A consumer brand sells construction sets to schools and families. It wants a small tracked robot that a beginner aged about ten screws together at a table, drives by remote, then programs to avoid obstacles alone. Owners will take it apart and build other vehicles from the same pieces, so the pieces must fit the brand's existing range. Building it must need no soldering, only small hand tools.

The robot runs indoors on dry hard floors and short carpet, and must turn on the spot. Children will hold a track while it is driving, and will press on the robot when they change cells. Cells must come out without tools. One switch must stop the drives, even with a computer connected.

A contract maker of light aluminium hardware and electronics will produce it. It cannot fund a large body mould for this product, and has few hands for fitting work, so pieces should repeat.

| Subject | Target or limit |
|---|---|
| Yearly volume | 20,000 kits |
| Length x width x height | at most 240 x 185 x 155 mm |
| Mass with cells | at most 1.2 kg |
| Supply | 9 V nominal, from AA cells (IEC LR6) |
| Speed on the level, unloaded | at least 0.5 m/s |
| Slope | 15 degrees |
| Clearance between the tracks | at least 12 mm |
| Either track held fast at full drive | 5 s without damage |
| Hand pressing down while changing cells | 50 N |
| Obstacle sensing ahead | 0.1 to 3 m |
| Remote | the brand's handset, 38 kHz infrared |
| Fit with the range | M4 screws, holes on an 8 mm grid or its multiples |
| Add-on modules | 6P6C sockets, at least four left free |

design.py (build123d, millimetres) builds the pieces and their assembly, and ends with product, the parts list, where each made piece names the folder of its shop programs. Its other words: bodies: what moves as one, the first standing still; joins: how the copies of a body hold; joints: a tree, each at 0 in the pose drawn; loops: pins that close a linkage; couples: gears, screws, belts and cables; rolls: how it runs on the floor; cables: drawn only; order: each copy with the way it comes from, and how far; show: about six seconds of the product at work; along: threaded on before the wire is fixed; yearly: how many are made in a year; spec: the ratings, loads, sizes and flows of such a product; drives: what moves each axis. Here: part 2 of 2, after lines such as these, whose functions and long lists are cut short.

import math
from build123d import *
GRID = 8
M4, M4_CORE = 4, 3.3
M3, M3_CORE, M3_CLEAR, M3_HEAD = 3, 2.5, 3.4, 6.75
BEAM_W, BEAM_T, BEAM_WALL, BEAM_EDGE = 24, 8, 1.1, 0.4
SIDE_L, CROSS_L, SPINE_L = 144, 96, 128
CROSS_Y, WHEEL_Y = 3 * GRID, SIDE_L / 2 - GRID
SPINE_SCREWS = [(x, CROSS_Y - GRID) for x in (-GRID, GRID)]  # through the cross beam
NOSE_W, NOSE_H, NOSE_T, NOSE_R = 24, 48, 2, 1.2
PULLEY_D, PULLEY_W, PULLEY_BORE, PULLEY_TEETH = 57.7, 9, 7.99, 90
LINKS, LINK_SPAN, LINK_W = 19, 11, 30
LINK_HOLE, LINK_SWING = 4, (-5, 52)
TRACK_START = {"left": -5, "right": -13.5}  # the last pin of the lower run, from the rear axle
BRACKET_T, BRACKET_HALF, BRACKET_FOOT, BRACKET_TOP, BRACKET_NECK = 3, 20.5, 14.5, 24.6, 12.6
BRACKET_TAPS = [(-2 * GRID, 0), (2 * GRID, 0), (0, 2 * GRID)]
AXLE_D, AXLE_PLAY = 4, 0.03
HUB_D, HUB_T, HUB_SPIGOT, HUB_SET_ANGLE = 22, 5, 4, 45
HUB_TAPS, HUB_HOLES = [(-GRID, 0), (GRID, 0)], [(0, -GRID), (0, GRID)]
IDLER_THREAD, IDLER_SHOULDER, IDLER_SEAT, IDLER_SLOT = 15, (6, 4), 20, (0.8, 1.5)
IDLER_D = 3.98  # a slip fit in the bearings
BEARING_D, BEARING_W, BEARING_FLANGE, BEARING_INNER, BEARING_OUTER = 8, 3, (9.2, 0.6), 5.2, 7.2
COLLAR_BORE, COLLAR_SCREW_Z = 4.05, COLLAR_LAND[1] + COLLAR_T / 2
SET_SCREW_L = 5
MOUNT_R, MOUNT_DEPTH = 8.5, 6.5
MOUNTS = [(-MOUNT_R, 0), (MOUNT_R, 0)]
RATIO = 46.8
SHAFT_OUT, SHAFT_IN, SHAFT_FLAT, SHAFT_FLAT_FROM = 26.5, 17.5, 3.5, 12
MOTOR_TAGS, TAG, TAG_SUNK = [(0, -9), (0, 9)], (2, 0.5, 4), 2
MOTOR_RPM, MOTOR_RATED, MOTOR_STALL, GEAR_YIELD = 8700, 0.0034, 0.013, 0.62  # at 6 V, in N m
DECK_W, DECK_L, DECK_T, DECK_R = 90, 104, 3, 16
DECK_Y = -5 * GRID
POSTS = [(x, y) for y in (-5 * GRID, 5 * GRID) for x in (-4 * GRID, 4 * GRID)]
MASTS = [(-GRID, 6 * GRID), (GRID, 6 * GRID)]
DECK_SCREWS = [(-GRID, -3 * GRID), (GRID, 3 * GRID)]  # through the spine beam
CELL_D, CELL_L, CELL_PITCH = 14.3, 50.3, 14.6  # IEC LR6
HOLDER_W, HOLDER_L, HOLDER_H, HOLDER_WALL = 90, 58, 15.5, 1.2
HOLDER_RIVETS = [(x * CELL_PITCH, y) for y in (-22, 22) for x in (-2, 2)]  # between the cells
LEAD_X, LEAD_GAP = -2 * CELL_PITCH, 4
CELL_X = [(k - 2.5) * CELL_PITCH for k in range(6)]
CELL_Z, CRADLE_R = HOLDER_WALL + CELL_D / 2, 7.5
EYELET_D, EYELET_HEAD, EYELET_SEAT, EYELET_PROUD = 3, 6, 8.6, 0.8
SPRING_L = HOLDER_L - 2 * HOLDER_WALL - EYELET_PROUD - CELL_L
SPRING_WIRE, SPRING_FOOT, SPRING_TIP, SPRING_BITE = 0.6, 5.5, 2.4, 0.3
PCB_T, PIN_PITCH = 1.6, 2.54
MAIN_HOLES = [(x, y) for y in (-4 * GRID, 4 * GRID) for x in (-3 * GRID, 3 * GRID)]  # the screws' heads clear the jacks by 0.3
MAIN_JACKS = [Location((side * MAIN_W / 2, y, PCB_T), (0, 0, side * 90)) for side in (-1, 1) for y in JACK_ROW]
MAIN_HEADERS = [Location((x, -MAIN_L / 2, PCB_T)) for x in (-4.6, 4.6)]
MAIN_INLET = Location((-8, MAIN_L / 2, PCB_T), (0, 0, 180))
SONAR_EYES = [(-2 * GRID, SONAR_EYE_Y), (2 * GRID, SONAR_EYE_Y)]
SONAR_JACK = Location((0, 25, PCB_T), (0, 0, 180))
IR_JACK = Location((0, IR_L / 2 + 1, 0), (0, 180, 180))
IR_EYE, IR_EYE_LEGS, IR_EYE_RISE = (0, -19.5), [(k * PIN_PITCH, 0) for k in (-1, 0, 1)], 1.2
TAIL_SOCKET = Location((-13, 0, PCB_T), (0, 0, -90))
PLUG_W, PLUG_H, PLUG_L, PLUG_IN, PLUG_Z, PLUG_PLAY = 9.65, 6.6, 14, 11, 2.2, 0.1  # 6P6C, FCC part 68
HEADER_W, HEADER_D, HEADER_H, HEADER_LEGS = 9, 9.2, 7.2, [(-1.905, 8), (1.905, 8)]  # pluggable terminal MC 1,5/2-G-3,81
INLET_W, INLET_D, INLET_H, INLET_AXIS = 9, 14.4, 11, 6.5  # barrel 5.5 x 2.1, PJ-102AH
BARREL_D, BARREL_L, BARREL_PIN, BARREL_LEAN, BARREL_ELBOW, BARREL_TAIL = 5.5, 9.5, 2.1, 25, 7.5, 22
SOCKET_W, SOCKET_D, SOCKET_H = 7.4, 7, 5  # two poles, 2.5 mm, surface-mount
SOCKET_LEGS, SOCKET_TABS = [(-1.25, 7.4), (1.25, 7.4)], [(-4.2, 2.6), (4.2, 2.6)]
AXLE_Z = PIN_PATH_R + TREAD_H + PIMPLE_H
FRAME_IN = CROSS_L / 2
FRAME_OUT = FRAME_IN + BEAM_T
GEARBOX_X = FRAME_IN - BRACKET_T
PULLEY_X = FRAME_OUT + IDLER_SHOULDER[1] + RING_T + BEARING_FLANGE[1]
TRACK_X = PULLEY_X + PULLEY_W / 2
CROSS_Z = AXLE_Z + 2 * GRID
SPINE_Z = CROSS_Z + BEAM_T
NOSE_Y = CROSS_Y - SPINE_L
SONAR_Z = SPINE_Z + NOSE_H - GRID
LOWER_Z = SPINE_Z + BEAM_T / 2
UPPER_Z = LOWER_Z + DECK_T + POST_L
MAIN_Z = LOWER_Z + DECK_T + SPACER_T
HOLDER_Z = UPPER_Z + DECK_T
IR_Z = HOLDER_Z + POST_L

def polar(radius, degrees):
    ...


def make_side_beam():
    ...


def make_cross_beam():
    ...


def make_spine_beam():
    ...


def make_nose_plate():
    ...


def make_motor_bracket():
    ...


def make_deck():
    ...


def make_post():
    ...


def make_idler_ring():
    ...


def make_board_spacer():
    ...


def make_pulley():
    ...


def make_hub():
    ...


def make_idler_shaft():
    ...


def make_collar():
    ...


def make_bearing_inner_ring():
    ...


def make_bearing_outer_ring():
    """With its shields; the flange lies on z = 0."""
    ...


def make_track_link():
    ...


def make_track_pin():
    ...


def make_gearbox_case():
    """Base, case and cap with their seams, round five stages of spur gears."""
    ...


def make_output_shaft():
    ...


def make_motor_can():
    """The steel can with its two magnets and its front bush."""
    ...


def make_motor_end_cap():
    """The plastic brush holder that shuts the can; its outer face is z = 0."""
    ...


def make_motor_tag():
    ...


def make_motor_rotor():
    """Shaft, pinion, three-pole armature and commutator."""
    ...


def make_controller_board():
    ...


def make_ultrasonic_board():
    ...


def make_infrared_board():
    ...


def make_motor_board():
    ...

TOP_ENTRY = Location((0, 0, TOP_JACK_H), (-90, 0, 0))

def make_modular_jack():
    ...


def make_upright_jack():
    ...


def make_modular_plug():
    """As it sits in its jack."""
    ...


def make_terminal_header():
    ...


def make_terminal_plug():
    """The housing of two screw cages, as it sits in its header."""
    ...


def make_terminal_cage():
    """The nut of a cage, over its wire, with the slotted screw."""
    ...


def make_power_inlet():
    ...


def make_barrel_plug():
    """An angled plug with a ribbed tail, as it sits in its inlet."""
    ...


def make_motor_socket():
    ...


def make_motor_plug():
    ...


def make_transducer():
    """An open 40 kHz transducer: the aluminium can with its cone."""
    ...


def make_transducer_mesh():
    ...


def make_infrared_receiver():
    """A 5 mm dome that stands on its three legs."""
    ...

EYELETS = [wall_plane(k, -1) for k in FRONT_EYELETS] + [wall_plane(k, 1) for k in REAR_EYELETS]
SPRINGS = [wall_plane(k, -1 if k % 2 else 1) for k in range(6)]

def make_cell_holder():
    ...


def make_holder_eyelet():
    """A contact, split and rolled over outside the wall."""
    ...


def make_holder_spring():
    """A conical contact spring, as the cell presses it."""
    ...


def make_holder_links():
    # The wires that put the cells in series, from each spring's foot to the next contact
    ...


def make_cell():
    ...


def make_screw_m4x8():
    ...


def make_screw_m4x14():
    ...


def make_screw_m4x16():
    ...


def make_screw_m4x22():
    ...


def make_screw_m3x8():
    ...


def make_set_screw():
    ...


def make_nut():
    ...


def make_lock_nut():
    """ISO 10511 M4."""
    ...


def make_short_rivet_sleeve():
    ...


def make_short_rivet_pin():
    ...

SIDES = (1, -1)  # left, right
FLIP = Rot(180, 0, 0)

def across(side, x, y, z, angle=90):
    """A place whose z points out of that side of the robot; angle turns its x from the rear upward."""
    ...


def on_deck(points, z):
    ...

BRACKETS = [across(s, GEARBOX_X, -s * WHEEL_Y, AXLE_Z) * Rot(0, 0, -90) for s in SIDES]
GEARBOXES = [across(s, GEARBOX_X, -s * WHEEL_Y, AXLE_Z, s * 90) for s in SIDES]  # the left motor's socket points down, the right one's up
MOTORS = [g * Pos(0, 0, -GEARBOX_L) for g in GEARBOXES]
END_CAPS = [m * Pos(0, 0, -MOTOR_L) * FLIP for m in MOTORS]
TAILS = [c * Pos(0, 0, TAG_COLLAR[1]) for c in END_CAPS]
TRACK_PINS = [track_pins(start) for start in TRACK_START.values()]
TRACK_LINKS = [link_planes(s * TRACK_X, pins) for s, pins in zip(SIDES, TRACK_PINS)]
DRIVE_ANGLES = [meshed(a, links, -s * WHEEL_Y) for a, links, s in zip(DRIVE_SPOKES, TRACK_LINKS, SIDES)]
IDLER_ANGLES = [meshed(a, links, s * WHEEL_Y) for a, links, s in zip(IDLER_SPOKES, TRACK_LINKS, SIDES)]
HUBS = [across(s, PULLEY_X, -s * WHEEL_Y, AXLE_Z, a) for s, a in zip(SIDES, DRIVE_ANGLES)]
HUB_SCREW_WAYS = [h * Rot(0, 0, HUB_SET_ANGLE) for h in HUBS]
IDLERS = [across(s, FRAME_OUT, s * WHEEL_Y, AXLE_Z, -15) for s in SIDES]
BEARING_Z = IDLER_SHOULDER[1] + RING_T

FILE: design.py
COLLAR_Z = BEARING_Z + PULLEY_W + 2 * BEARING_FLANGE[1]
BEARINGS = [i * p for i in IDLERS for p in (Pos(0, 0, BEARING_Z), Pos(0, 0, COLLAR_Z) * FLIP)]
COLLARS = [i * Pos(0, 0, COLLAR_Z) for i in IDLERS]
NOSE = Plane((0, NOSE_Y, (SPINE_Z + SONAR_Z) / 2), x_dir=(1, 0, 0), z_dir=(0, -1, 0)).location
SONAR = Plane((0, NOSE_Y - NOSE_T - PCB_T, SONAR_Z), x_dir=(-1, 0, 0), z_dir=(0, 1, 0)).location
MAIN = Pos(0, DECK_Y, MAIN_Z)
IR = Pos(0, DECK_Y + MASTS[0][1], IR_Z)
HOLDER = Pos(0, DECK_Y, HOLDER_Z)
EYES = [SONAR * Pos(x, y) * FLIP for x, y in SONAR_EYES]
PLUGS = [MAIN * MAIN_JACKS[1], MAIN * MAIN_JACKS[5], SONAR * SONAR_JACK * TOP_ENTRY, IR * IR_JACK]

if __name__ == "__main__":
    side_beam, bracket, pulley, hub = make_side_beam(), make_motor_bracket(), make_pulley(), make_hub()
    link, pin, deck, post = make_track_link(), make_track_pin(), make_deck(), make_post()
    can, rotor, end_cap, tag = make_motor_can(), make_motor_rotor(), make_motor_end_cap(), make_motor_tag()
    case, shaft, cage = make_gearbox_case(), make_output_shaft(), make_terminal_cage()
    idler_shaft, ring, inner = make_idler_shaft(), make_idler_ring(), make_bearing_inner_ring()
    outer, collar, motor_board, socket = make_bearing_outer_ring(), make_collar(), make_motor_board(), make_motor_socket()
    motor_plug, jack, plug, header = make_motor_plug(), make_modular_jack(), make_modular_plug(), make_terminal_header()
    terminal, eye, mesh, spacer = make_terminal_plug(), make_transducer(), make_transducer_mesh(), make_board_spacer()
    short_sleeve, short_pin = make_short_rivet_sleeve(), make_short_rivet_pin()
    eyelet, spring, cell = make_holder_eyelet(), make_holder_spring(), make_cell()
    lock_nut, m4x8, m4x14, m4x16 = make_lock_nut(), make_screw_m4x8(), make_screw_m4x14(), make_screw_m4x16()
    m4x22, m3x8, nut, set_screw = make_screw_m4x22(), make_screw_m3x8(), make_nut(), make_set_screw()
    assembly = Compound(children=[
        Location((0, CROSS_Y, CROSS_Z), (0, 0, 90)) * make_cross_beam(),  # Cross beam-1
        *[across(-s, -FRAME_IN - BEAM_T / 2, 0, AXLE_Z + GRID) * side_beam for s in SIDES],  # Side beam
        Pos(0, NOSE_Y + SPINE_L / 2, SPINE_Z) * make_spine_beam(),  # Spine beam-1
        NOSE * make_nose_plate(),  # Nose plate-1
        *[b * bracket for b in BRACKETS],  # Motor bracket
        *[m * can for m in MOTORS],  # Motor can
        *[m * rotor for m in MOTORS],  # Motor rotor
        *[c * end_cap for c in END_CAPS],  # Motor end cap
        *[c * Pos(x, y) * tag for c in END_CAPS for x, y in MOTOR_TAGS],  # Motor tag
        *[g * case for g in GEARBOXES],  # Gearbox case
        *[h * Pos(0, 0, GEARBOX_X - PULLEY_X) * shaft for h in HUB_SCREW_WAYS],  # Output shaft
        *[g * Pos(x, y, BRACKET_T) * m3x8 for g in GEARBOXES for x, y in MOUNTS],  # Screw M3x8
        *[t * motor_board for t in TAILS],  # Motor board
        *[t * TAIL_SOCKET * socket for t in TAILS],  # Motor socket
        *[t * TAIL_SOCKET * motor_plug for t in TAILS],  # Motor plug
        *[h * hub for h in HUBS],  # Hub
        *[across(1, s * TRACK_X, -s * WHEEL_Y, AXLE_Z, a) * pulley for s, a in zip(SIDES, DRIVE_ANGLES)],  # Pulley
        *[across(-1, -s * TRACK_X, s * WHEEL_Y, AXLE_Z, a) * pulley for s, a in zip(SIDES, IDLER_ANGLES)],  # Pulley
        *[i * idler_shaft for i in IDLERS],  # Idler shaft
        *[i * Pos(0, 0, IDLER_SHOULDER[1]) * ring for i in IDLERS],  # Idler ring
        *[b * inner for b in BEARINGS],  # Bearing inner ring
        *[b * outer for b in BEARINGS],  # Bearing outer ring
        *[c * collar for c in COLLARS],  # Collar
        *[h * Pos(SHAFT_FLAT - AXLE_D / 2 + SET_SCREW_L, 0, -HUB_T / 2) * Rot(0, 90, 0) * set_screw for h in HUB_SCREW_WAYS],  # Set screw
        *[c * Pos(IDLER_D / 2 + SET_SCREW_L, 0, COLLAR_SCREW_Z) * Rot(0, 90, 0) * set_screw for c in COLLARS],  # Set screw
        *[place.location * link for track in TRACK_LINKS for place in track],  # Track link
        *[across(s, TRACK_X, y, z) * pin for s, pins in zip(SIDES, TRACK_PINS) for y, z in pins],  # Track pin
        *[Pos(0, DECK_Y, z) * deck for z in (LOWER_Z, UPPER_Z)],  # Deck
        *[p * post for p in on_deck(POSTS, LOWER_Z + DECK_T) + on_deck(MASTS, HOLDER_Z)],  # Post
        MAIN * make_controller_board(),  # Controller board-1
        *[p * spacer for p in on_deck(MAIN_HOLES, LOWER_Z + DECK_T)],  # Board spacer
        *[p * jack for p in [MAIN * j for j in MAIN_JACKS] + [IR * IR_JACK]],  # Modular jack
        *[MAIN * h * header for h in MAIN_HEADERS],  # Terminal header
        *[MAIN * h * terminal for h in MAIN_HEADERS],  # Terminal plug
        *[MAIN * h * Pos(x, 0) * cage for h in MAIN_HEADERS for x, _ in HEADER_LEGS],  # Terminal cage
        MAIN * MAIN_INLET * make_power_inlet(),  # Power inlet-1
        MAIN * MAIN_INLET * make_barrel_plug(),  # Barrel plug-1
        SONAR * make_ultrasonic_board(),  # Ultrasonic board-1
        SONAR * SONAR_JACK * make_upright_jack(),  # Upright jack-1
        *[e * eye for e in EYES],  # Transducer
        *[e * mesh for e in EYES],  # Transducer mesh
        IR * make_infrared_board(),  # Infrared board-1
        IR * Pos(*IR_EYE, PCB_T + IR_EYE_RISE) * make_infrared_receiver(),  # Infrared receiver-1
        *[p * plug for p in PLUGS],  # Modular plug
        HOLDER * make_cell_holder(),  # Cell holder-1
        *[HOLDER * wall.location * eyelet for wall in EYELETS],  # Holder eyelet
        *[HOLDER * wall.location * Rot(0, 0, 180) * spring for wall in SPRINGS],  # Holder spring
        HOLDER * make_holder_links(),  # Holder links-1
        *[p * short_sleeve for p in on_deck(HOLDER_RIVETS, HOLDER_Z + HOLDER_WALL)],  # Short rivet sleeve
        *[p * short_pin for p in on_deck(HOLDER_RIVETS, HOLDER_Z + HOLDER_WALL)],  # Short rivet pin
        *[HOLDER * wall.offset(SPRING_L).location * cell for wall in SPRINGS],  # Cell
        *[across(s, FRAME_OUT, CROSS_Y + y, CROSS_Z) * m4x14 for s in SIDES for y in (-GRID, GRID)],  # Screw M4x14
        *[across(s, FRAME_OUT, -s * (WHEEL_Y - y), AXLE_Z + z) * m4x14 for s in SIDES for y, z in BRACKET_TAPS[1:]],  # Screw M4x14
        *[h * Pos(x, y, PULLEY_W) * m4x14 for h in HUBS for x, y in HUB_TAPS],  # Screw M4x14
        *[p * FLIP * m4x14 for p in on_deck(POSTS, LOWER_Z)],  # Screw M4x14
        *[p * m4x14 for p in on_deck(POSTS, HOLDER_Z)],  # Screw M4x14
        *[p * FLIP * m4x14 for p in on_deck(MASTS, UPPER_Z)],  # Screw M4x14
        *[p * m4x14 for p in on_deck(MASTS, IR_Z + PCB_T)],  # Screw M4x14
        *[p * m4x14 for p in on_deck(MAIN_HOLES, MAIN_Z + PCB_T)],  # Screw M4x14
        *[NOSE * Pos(x, GRID / 2 - NOSE_H / 2, NOSE_T) * m4x8 for x in (-GRID, GRID)],  # Screw M4x8
        *[SONAR * Pos(x, 0) * FLIP * m4x8 for x in (-GRID, GRID)],  # Screw M4x8
        *[p * m4x16 for p in on_deck(DECK_SCREWS, LOWER_Z + DECK_T)],  # Screw M4x16
        *[Pos(x, y, LOWER_Z) * m4x22 for x, y in SPINE_SCREWS],  # Screw M4x22
        *[i * Pos(0, 0, -BEAM_T) * FLIP * nut for i in IDLERS],  # Nut
        *[Pos(x, y, CROSS_Z - BEAM_T / 2) * FLIP * lock_nut for x, y in SPINE_SCREWS],  # Lock nut
        *[p * FLIP * lock_nut for p in on_deck(MAIN_HOLES, LOWER_Z)],  # Lock nut
        *[SONAR * Pos(x, 0, PCB_T + NOSE_T) * nut for x in (-GRID, GRID)],  # Nut
        *[p * FLIP * nut for p in on_deck(DECK_SCREWS, LOWER_Z - BEAM_T)],  # Nut
    ])


# ---------------------------------------------------------------- product

BLUE = "#0a9fdc anodised aluminium"
GEARMOTOR = f"brushed DC motor with spur gearbox 25GA-370, 6 V, {RATIO} to 1, 185 rpm, 2.2 A at stall"
TERMINAL = "terminal block plug, 2 poles, 3.81 mm, 8 A"
BEARING = "flanged ball bearing MF84ZZ 4 x 8 x 3"
CELL_HOLDER = "battery holder 6 x AA, 90 x 58 x 15.5, leads, 9 V"
SHORT_RIVET = "nylon push rivet 4 x 6"
TRANSDUCER = "ultrasonic transducer 16 mm, 40 kHz"
DRIVE = {"rated": round(MOTOR_RATED * RATIO * GEAR_YIELD, 2), "peak": round(MOTOR_STALL * RATIO * GEAR_YIELD, 2), "speed": round(6 * MOTOR_RPM / RATIO)}
X, UP, DOWN, AHEAD, ASTERN = [1, 0, 0], [0, 0, 1], [0, 0, -1], [0, -1, 0], [0, 1, 0]


def copies(name, *numbers):
    return [f"{name}-{n}" for n in numbers]


def made(name, material, finish, **more):
    return {name: {"folder": name.lower().replace(" ", "_"), "material": material, "finish": finish, **more}}


def bought(name, sold_as, material, finish, grams, **more):
    return {name: {"bought": sold_as, "material": material, "finish": finish, "grams": grams, **more}}


def thread(male, d, pitch, start, end):
    return {"male": male, "d": d, "pitch": pitch, "from": list(start), "to": list(end)}


def put(names, way=None, travel=30):
    names = [names] if isinstance(names, str) else names
    return {"put": names, "from": list(way), "travel": travel} if way else {"put": names}


def rivets(kind):
    return [put(copies(f"{kind} rivet {half}", 1, 2, 3, 4), UP) for half in ("sleeve", "pin")]


def spot(place, x=0, y=0, z=0):
    return [round(v, 3) for v in (place * Pos(x, y, z)).position]


def way(place, x=0, y=0, z=0):
    return [round(b - a, 4) for a, b in zip(place.position, (place * Pos(x, y, z)).position)]


HELD_LINKS = (16, 17)
bodies, joints, loops, couples, joins, order = {"chassis": []}, [], [], [], [], []
order += [put("Cross beam-1")]
for n, (side, s, motor) in enumerate(zip(TRACK_START, SIDES, MOTORS), 1):
    out, back, pair = [s, 0, 0], [-s, 0, 0], (2 * n - 1, 2 * n)
    links, pins = (copies(name, *range(LINKS * (n - 1) + 1, LINKS * n + 1)) for name in ("Track link", "Track pin"))
    hub_screws = copies("Screw M4x14", *[8 + k for k in pair])
    bodies[f"{side} drive"] = [f"{name}-{n}" for name in ("Pulley", "Hub", "Set screw", "Output shaft")] + hub_screws
    bodies[f"{side} idler"] = [f"Pulley-{n + 2}", *copies("Bearing outer ring", *pair)]
    bodies[f"{side} rotor"] = [f"Motor rotor-{n}"]
    axes = {"drive": [s * TRACK_X, -s * WHEEL_Y, AXLE_Z], "idler": [s * TRACK_X, s * WHEEL_Y, AXLE_Z], "rotor": spot(motor)}
    joints += [{"name": f"{side} {name}", "type": "hinge", "on": "chassis", "moves": f"{side} {name}", "at": at, "axis": X} for name, at in axes.items()]
    couples += [{"follows": f"{side} rotor", "drive": f"{side} drive", "ratio": -RATIO, "between": [f"Motor rotor-{n}", f"Output shaft-{n}"], "unit": True}]
    couples += [{"follows": f"{side} idler", "drive": f"{side} drive", "between": [f"Pulley-{n + 2}", f"Pulley-{n}"], "belt": links[0]}]
    planes, held = TRACK_LINKS[n - 1], HELD_LINKS[n - 1]
    chain = [(held + k) % LINKS for k in range(LINKS)]
    names = ["chassis", *[f"{side} link {k + 1}" for k in chain[1:]]]
    for before, k, on, moves in zip(chain, chain[1:], names, names[1:]):
        bend = planes[before].x_dir.get_angle(planes[k].x_dir)
        bodies[moves] = [links[k], pins[k]]
        joints += [{"name": f"{side} track hinge {before + 1}", "type": "hinge", "on": on, "moves": moves,
                    "at": [s * TRACK_X, *TRACK_PINS[n - 1][before]], "axis": X,
                    "range": [round(limit - bend) for limit in LINK_SWING], "limp": True}]
    loops += [{"between": [names[-1], "chassis"], "at": [s * TRACK_X, *TRACK_PINS[n - 1][chain[-1]]], "axis": X}]
    joins += [[f"Motor board-{n}", tag_copy, "solder"] for tag_copy in copies("Motor tag", *pair)]
    joins += [[f"Motor socket-{n}", f"Motor board-{n}", "solder"], [f"Terminal header-{n}", "Controller board-1", "solder"],
              [f"Transducer-{n}", "Ultrasonic board-1", "solder"]]
    # These plugs, and the barrel plug, are held by their contacts' springs and come out by hand
    joins += [[f"Motor plug-{n}", f"Motor socket-{n}", "press"], [f"Terminal plug-{n}", f"Terminal header-{n}", "press"]]
    # The bearings push in by thumb; their flanges, between the ring and the collar, hold them
    joins += [[f"Bearing outer ring-{k}", f"Pulley-{n + 2}", "press"] for k in pair]
    joins += [[pin_copy, link_copy, "press"] for pin_copy, link_copy in zip(pins, links)]
    order += [
        put(f"Side beam-{n}", out), put(copies("Screw M4x14", *pair), out),
        {"group": f"{side} motor board", "steps": [put(f"Motor board-{n}"), put(f"Motor socket-{n}", back)]},
        {"group": f"{side} gearmotor", "steps": [
            put([f"{name}-{n}" for name in ("Gearbox case", "Output shaft", "Motor can", "Motor rotor", "Motor end cap")] + copies("Motor tag", *pair)),
            put(f"@{side} motor board", back), put(f"Motor bracket-{n}", out, 35), put(copies("Screw M3x8", *pair), out)]},
        {"put": [f"@{side} gearmotor"], "path": [[-s * 25, 0, 0], [0, -s * 40, 0]]}, put(copies("Screw M4x14", *[4 + k for k in pair]), out),
        put(f"Hub-{n}", out), put(f"Set screw-{n}", way(HUB_SCREW_WAYS[n - 1], x=1), 12), put(f"Pulley-{n}", out), put(hub_screws, out)]
for n, (side, s) in enumerate(zip(TRACK_START, SIDES), 1):
    out, back, first = [s, 0, 0], [-s, 0, 0], LINKS * (n - 1) + 1
    rings = [[f"Bearing outer ring-{k}", f"Bearing inner ring-{k}"] for k in (2 * n - 1, 2 * n)]
    order += [
        put(f"Idler shaft-{n}", out), put(f"Nut-{n}", back, 10), put(f"Idler ring-{n}", out),
        {"group": f"{side} idler wheel", "steps": [put(f"Pulley-{n + 2}"), put(rings[0], back), put(rings[1], out)]},
        put(f"@{side} idler wheel", out), put(f"Collar-{n}", out), put(f"Set screw-{n + 2}", way(COLLARS[n - 1], x=1), 8),
        *[put(f"Track link-{first + k}", way(place.location, z=1), 20) for k, place in enumerate(TRACK_LINKS[n - 1])],
        put(copies("Track pin", *range(first, first + LINKS)), out, 35)]
holder_parts = ["Cell holder-1", "Holder links-1", *copies("Holder eyelet", *range(1, 8)), *copies("Holder spring", *range(1, 7))]
order += [
    {"group": "controller", "steps": [put("Controller board-1"), put([*copies("Modular jack", *range(1, 9)), "Terminal header-1", "Power inlet-1"], UP),
                                      put("Terminal header-2", UP)]},
    {"group": "lower deck", "steps": [put("Deck-1"), put(copies("Post", 1, 2, 3, 4), UP), put(copies("Screw M4x14", 13, 14, 15, 16), DOWN),
                                      put("Spine beam-1", DOWN), put(copies("Screw M4x16", 1, 2), UP), put(copies("Nut", 5, 6), DOWN),
                                      put(copies("Board spacer", 1, 2, 3, 4), UP), put("@controller", UP, 45),
                                      put(copies("Screw M4x14", 25, 26, 27, 28), UP), put(copies("Lock nut", 3, 4, 5, 6), DOWN)]},
    put("@lower deck", UP), put(copies("Screw M4x22", 1, 2), UP), put(copies("Lock nut", 1, 2), DOWN),
    *[put([f"Terminal plug-{n}", *copies("Terminal cage", 2 * n - 1, 2 * n)], AHEAD) for n in (1, 2)],
    put("Barrel plug-1", ASTERN), put("Modular plug-1", [-1, 0, 0], 14), put("Modular plug-2", X, 14),
    put("Motor plug-1", DOWN, 10), put("Motor plug-2", UP, 10),
    {"group": "upper deck", "steps": [put("Deck-2"), put(copies("Post", 5, 6), UP), put(copies("Screw M4x14", 21, 22), DOWN),
                                      put(holder_parts, UP), *rivets("Short")]},
    put("@upper deck", UP), put(copies("Screw M4x14", 17, 18, 19, 20), UP),
    {"group": "infrared module", "steps": [put("Infrared board-1"), put("Modular jack-9", DOWN), put("Infrared receiver-1", UP)]},
    put("@infrared module", UP), put(copies("Screw M4x14", 23, 24), UP), put("Modular plug-4", ASTERN),
    {"group": "nose", "steps": [put("Ultrasonic board-1"), put("Upright jack-1", ASTERN),
                                *[put([f"Transducer-{n}", f"Transducer mesh-{n}"], AHEAD) for n in (1, 2)], put("Nose plate-1", ASTERN),
                                put(copies("Screw M4x8", 3, 4), AHEAD), put(copies("Nut", 3, 4), ASTERN), put("Modular plug-3", ASTERN)]},
    put("@nose", AHEAD), put(copies("Screw M4x8", 1, 2), AHEAD), *[put(f"Cell-{k}", UP) for k in (1, 2, 5, 6)],
    *[{"put": [f"Cell-{k}"], "path": [[0, 0, CELL_D + 0.2], [0, -10, 0], [0, 0, 20]]} for k in (3, 4)]]
joins += [[f"Modular jack-{k}", "Controller board-1", "solder"] for k in range(1, 9)]
joins += [["Modular jack-9", "Infrared board-1", "solder"], ["Infrared receiver-1", "Infrared board-1", "solder"],
          ["Upright jack-1", "Ultrasonic board-1", "solder"],
          ["Power inlet-1", "Controller board-1", "solder"], ["Barrel plug-1", "Power inlet-1", "press"]]
joins += [[f"Short rivet sleeve-{k}", "Deck-2", "snap"] for k in range(1, 5)]
joins += [[f"Short rivet pin-{k}", f"Short rivet sleeve-{k}", "press"] for k in range(1, 5)]
# Each cell lies in its cradle, pressed between its spring and its contact
joins += [[f"Cell-{k}", "Cell holder-1", "rests"] for k in range(1, 7)]
joins += [[f"Modular plug-{k}", jack_copy, "snap"] for k, jack_copy in enumerate(["Modular jack-2", "Modular jack-6", "Upright jack-1", "Modular jack-9"], 1)]


def lead(points, finish, d):
    """A cable on the chassis, smooth through its points."""
    points = [Vector(p) for p in points]
    ways = [(b - a).normalized() for a, b in zip([points[0], *points], [*points[1:], points[-1]])]
    return {"d": d, "finish": finish, "through": [["chassis", [round(v, 2) for v in p], [round(v, 3) for v in w]] for p, w in zip(points, ways)]}


def side_by_side(course, finishes, d, pitch, ends=()):
    """Cores along a course of (point, the way across the cable, and their pitch there if it differs); each may run on to an end of its own."""
    middle = (len(finishes) - 1) / 2
    cores = [[Vector(p) + Vector(over).normalized() * (k - middle) * (spread or [pitch])[0] for p, over, *spread in course] for k in range(len(finishes))]
    return [lead([*core, *ends[k : k + 1]], finish, d) for k, (core, finish) in enumerate(zip(cores, finishes))]


def mouth(place, z, start, out, pitch, sign=1):
    """Two points of a course that leaves a connector straight, its cores across the connector."""
    return [(spot(place, y=-y, z=z), way(place, x=sign), pitch) for y in (start, start + out)]


FLAT, PAIR, TWIN = (["black rubber"] * 3, 2.4, 2), (["black plastic", "#dfe2f0 plastic"], 1.4, 1.5), (["black plastic"] * 2, 1.3, 1.4)
FLAT_OUT = (PLUG_Z + PLUG_H / 2, PLUG_L - PLUG_IN, 4, FLAT[2])
TERMINAL_OUT, SOCKET_OUT = (2, 3, 7, 2 * HEADER_LEGS[1][0]), (SOCKET_H / 2, 1, 1, 2 * SOCKET_LEGS[1][0])
SONAR_COURSE = [*mouth(PLUGS[2], *FLAT_OUT, sign=-1), ((-4, -78, 118.5), (-2, -1, -1)), ((-14, -75, 116), (-0.5, 0, -1)), ((-23, -83, 111), (0.3, 0, -1)),
                ((-20, -94, 104.5), (-0.3, 0.4, -1)),
                ((-10, -99, 95), (-0.6, 0, -1)), ((4, -98, 89), (-0.2, 0, -1)), ((17, -89, 88), DOWN), ((25, -75, 89.5), DOWN), ((35, -58, 90.5), DOWN),
                ((38.5, -30, 91.5), DOWN),
                ((39.8, -2, 91.5), DOWN), ((32, 8, 91.5), DOWN), ((24, 0, 91), DOWN), ((27, -12, 89.5), DOWN), ((35, -21, 84), (0, -0.3, -1)),
                ((44, -29, 80), (0, -0.2, -1)),
                ((47, -39, 78), (-0.5, -0.3, -1)), ((43, -45.5, 77.3), (-0.4, -1, -0.5)), *mouth(PLUGS[1], *FLAT_OUT, sign=-1)[::-1]]
IR_COURSE = [*mouth(PLUGS[3], *FLAT_OUT), ((0, 52, 120.5), X), ((0, 61, 108), X), ((0, 59, 94), X), ((0, 47, 86), X), ((-6, 30, 86.5), (1, -0.4, 0.4)),
             ((-17, 11, 89), (0.5, -0.3, 1)),
             ((-26, -7, 89.5), UP), ((-39, -15, 88.5), UP), ((-48, -27, 83), (0, -0.3, 1)), ((-47.5, -39, 78.5), (0.3, -0.4, 1)),
             ((-43, -45.5, 77.3), (0.4, -1, 0.5)), *mouth(PLUGS[0], *FLAT_OUT)[::-1]]
LEFT_COURSE = [*mouth(MAIN * MAIN_HEADERS[1], *TERMINAL_OUT), ((8, -96, 71), (1, 0.5, 0.5)), ((15.5, -96.5, 65), (1, 0, 1)), ((23, -92, 55), (1, 0, 0.7)),
               ((29.5, -85, 43), X), ((31, -78, 30), X),
               ((29, -68, 22), X), ((26, -56, 24), X), ((20, -48, 36), (1, 0, 0.4)), ((8, -46, 47), (0.4, 0, 1)), ((-14, -48, 50), (0, -0.5, 1)),
               ((-31, -54, 45), (0.3, -1, 0.5)),
               ((-33, -61, 33), AHEAD), ((-25, -64, 20.5), AHEAD), ((-16.5, -64, 17), AHEAD), *mouth(TAILS[0] * TAIL_SOCKET, *SOCKET_OUT, sign=-1)[::-1]]
RIGHT_COURSE = [*mouth(MAIN * MAIN_HEADERS[0], *TERMINAL_OUT), ((-8, -96, 71), (1, -0.5, -0.5)), ((-15.5, -95.5, 64), (1, 0, -1)),
                ((-25, -85, 56), (0.5, 0, -1)), ((-38, -69, 49), (0.3, 0, -1)),
                ((-42, -50, 51), DOWN), ((-41, -24, 51), DOWN), ((-39, -4, 55), DOWN), ((-35, 12, 59.7), (1, 0, -1)), ((-24, 28, 60), (1, -0.5, 0)),
                ((-8, 42, 61), (1, -0.8, 0)),
                ((3, 54, 63), (1, -1, 0)), ((10, 62, 61), (0.4, -1, 0)), *mouth(TAILS[1] * TAIL_SOCKET, *SOCKET_OUT)[::-1]]

BARREL_END = [(spot(MAIN * MAIN_INLET, -polar(run, BARREL_LEAN)[0], -BARREL_ELBOW, INLET_AXIS + polar(run, BARREL_LEAN)[1]), (-0.4, 0, 1))
              for run in (BARREL_TAIL, BARREL_TAIL + 2)]
SUPPLY_COURSE = [*BARREL_END, ((18.5, 2, 91), UP), ((15, -8, 92.5), UP), ((0, -22, 92.5), UP), ((-25, -30, 92.5), UP), ((-42, -36, 92.5), UP),
                 ((-48, -46, 97), (0, 0.5, 1)), ((-48, -58, 102), UP), ((-45, -72, 102.5), UP), ((-37, -78, 102.8), (0, -0.5, 1)),
                 ((-30.5, -75.5, 102.8), (1, -0.5, 0.3), 2.5), (spot(HOLDER, LEAD_X, -HOLDER_L / 2, 2.8), X, LEAD_GAP)]
LEAD_Y = HOLDER_WALL + TWIN[1] / 2 - HOLDER_L / 2
LEAD_ENDS = [spot(HOLDER, CELL_X[k] + u, LEAD_Y, CELL_Z + v) for k, (u, v) in enumerate((polar(EYELET_HEAD / 2, -45), polar(SPRING_FOOT, -135)))]

# Supply rails: 9 V, 3.3 A with both motors stalled, from six AA cells by the twin lead and barrel plug, the controller's resettable fuse,
#   a transistor that blocks reversed cells and one that the slide switch turns on, for the two bridges, the white spare outlet and the step-down converter;
#   5 V, 0.3 A, from that converter, or from USB through a 0.5 A resettable fuse, for the logic and all eight modular jacks.
#   A diode before the converter keeps USB off the 9 V rail. A TVS array behind the USB socket guards its data lines
# Right and left motor: a DRV8874 bridge each, good for a peak of 6 A, which holds the current to 2.2 A and is pulsed to 6 V,
#   by a black and white pair each from the orange terminals (8 A) to the motor boards' sockets (3 A).
# Infrared board: port 6, by the 20 cm flat cable.
# Both flat cables are wired straight, pin 1 to pin 1, since every jack has ground on pin 3 and 5 V on pin 4
# The slide switch is the stop, with or without USB; there is no brake, encoder or fan.
cables = [*side_by_side(SONAR_COURSE, *FLAT), *side_by_side(IR_COURSE, *FLAT), *side_by_side(LEFT_COURSE, *PAIR), *side_by_side(RIGHT_COURSE, *PAIR),
          *side_by_side(SUPPLY_COURSE, *TWIN, LEAD_ENDS)]

product = {
    "name": "Tracked educational robot kit",
    "yearly": 20000,
    "pieces": {
        **made("Side beam", "aluminium 6063-T6", BLUE),
        **made("Cross beam", "aluminium 6063-T6", BLUE),
        **made("Spine beam", "aluminium 6063-T6", BLUE),
        **made("Nose plate", "aluminium 6061-T6", BLUE),
        **made("Motor bracket", "aluminium 6061-T6", BLUE),
        **made("Pulley", "aluminium 6063-T6", BLUE),
        **made("Hub", "aluminium 6061-T6", "aluminium"),
        **made("Idler shaft", "cold-heading steel C10C", "nickel", threads=[thread(True, M4, 0.7, (0, 0, -IDLER_THREAD), (0, 0, -1))]),
        **made("Idler ring", "PA6", "white plastic"),
        **made("Collar", "free-cutting steel 11SMnPb30", "nickel"),
        **made("Track link", "silicone", "black rubber"),
        **made("Track pin", "stainless steel 304", "stainless steel"),
        **made("Deck", "acrylic", "#c99a6b plastic"),
        **made("Post", "PA6", "#f1ecdf plastic"),
        **made("Board spacer", "PA6", "white plastic"),
        **made("Controller board", "FR4", "black plastic"),
        **made("Ultrasonic board", "FR4", "black plastic"),
        **made("Infrared board", "FR4", "black plastic"),
        **made("Motor board", "FR4", "black plastic"),
        **bought("Motor can", GEARMOTOR, "steel", "zinc steel", 34),
        **bought("Motor rotor", GEARMOTOR, "steel", "steel", 16),
        **bought("Motor end cap", GEARMOTOR, "PA66", "black plastic", 2),
        **bought("Motor tag", GEARMOTOR, "brass, tinned", "nickel", 0.05),
        **bought("Gearbox case", GEARMOTOR, "zinc", "zinc", 38, threads=[thread(False, M3, 0.5, (x, y, 0), (x, y, -MOUNT_DEPTH)) for x, y in MOUNTS]),
        **bought("Output shaft", GEARMOTOR, "steel", "stainless steel", 6),
        **bought("Bearing inner ring", BEARING, "bearing steel", "steel", 0.2),
        **bought("Bearing outer ring", BEARING, "bearing steel", "steel", 0.45),
        **bought("Motor socket", "wire-to-board socket, 2 poles, 2.5 mm, 3 A, angled, surface-mount", "PA66", "#e6dcb8 plastic", 0.3),
        **bought("Motor plug", "crimp plug, 2 poles, 2.5 mm, 3 A", "PA66", "white plastic", 0.2),
        **bought("Modular jack", "modular jack 6P6C, side entry", "PBT", "black plastic", 2.2),
        **bought("Upright jack", "modular jack 6P6C, top entry", "PBT", "black plastic", 2.4),
        **bought("Modular plug", "modular plug 6P6C", "PC", "#55585c plastic", 0.9),
        **bought("Terminal header", "terminal block header, 2 poles, 3.81 mm, 8 A", "PA66", "#f28a0c plastic", 0.6),
        **bought("Terminal plug", TERMINAL, "PA66", "#f28a0c plastic", 0.9),
        **bought("Terminal cage", TERMINAL, "brass, nickel plated", "nickel", 0.35),
        **bought("Power inlet", "DC socket 5.5 x 2.1 for boards, PJ-102AH, 5 A", "PBT", "black plastic", 1.4),
        **bought("Barrel plug", "DC plug 5.5 x 2.1, angled, 5 A", "PVC", "black plastic", 3.5),
        **bought("Transducer", TRANSDUCER, "aluminium", "aluminium", 2.2),
        **bought("Transducer mesh", TRANSDUCER, "steel", "black paint", 0.1),
        **bought("Infrared receiver", "infrared receiver 38 kHz, 5 V, 5 mm dome, legs 2.54 apart", "epoxy", "black plastic", 0.3),
        **bought("Cell holder", CELL_HOLDER, "ABS", "black plastic", 17),
        **bought("Holder eyelet", CELL_HOLDER, "brass, nickel plated", "nickel", 0.15),
        **bought("Holder spring", CELL_HOLDER, "spring steel, nickel plated", "nickel", 0.2, flexible=True),
        **bought("Holder links", CELL_HOLDER, "spring steel, nickel plated", "nickel", 0.3, flexible=True),
        **bought("Short rivet sleeve", SHORT_RIVET, "PA6", "black plastic", 0.1, flexible=True),
        **bought("Short rivet pin", SHORT_RIVET, "PA6", "black plastic", 0.1),
        "Cell": {"bought": "CELL AA", "finish": "#d8d8d8 paint", "grams": 23},
        "Screw M3x8": {"bought": "ISO10642 M3x8"},
        "Set screw": {"bought": "ISO4026 M3x5"},
        **{f"Screw M4x{length}": {"bought": f"ISO7380 M4x{length}", "finish": "stainless steel"} for length in (8, 14, 16, 22)},
        "Nut": {"bought": "ISO4032 M4", "finish": "stainless steel"},
        "Lock nut": {"bought": "ISO10511 M4", "finish": "stainless steel"},
    },
    "bodies": bodies,
    "joins": joins,
    "joints": joints,
    "loops": loops,
    "couples": couples,
    "drives": [{"joint": f"{side} drive", "by": [f"Motor can-{n}", f"Motor rotor-{n}"], **DRIVE} for n, side in enumerate(TRACK_START, 1)],
    "rolls": {"along": AHEAD, "wheels": [["left drive", "Pulley-1"], ["right drive", "Pulley-2"], ["left idler", "Pulley-3"], ["right idler", "Pulley-4"]]},
    "cables": cables,
    "order": order,
    "show": [{"move": {"roll": 400}, "seconds": 2.5}, {"move": {"roll": 400}, "seconds": 0.5}, {"move": {"roll": 120}, "seconds": 1.5},
             {"move": {"roll": 300}, "seconds": 1.5}],
    "spec": {
        "grams": 1000,
        "volts": 9,
        "size": [164, 218, 139],
        "loads": [{"joint": f"{side} drive", "newton_metres": DRIVE["peak"]} for side in TRACK_START],
    },
}
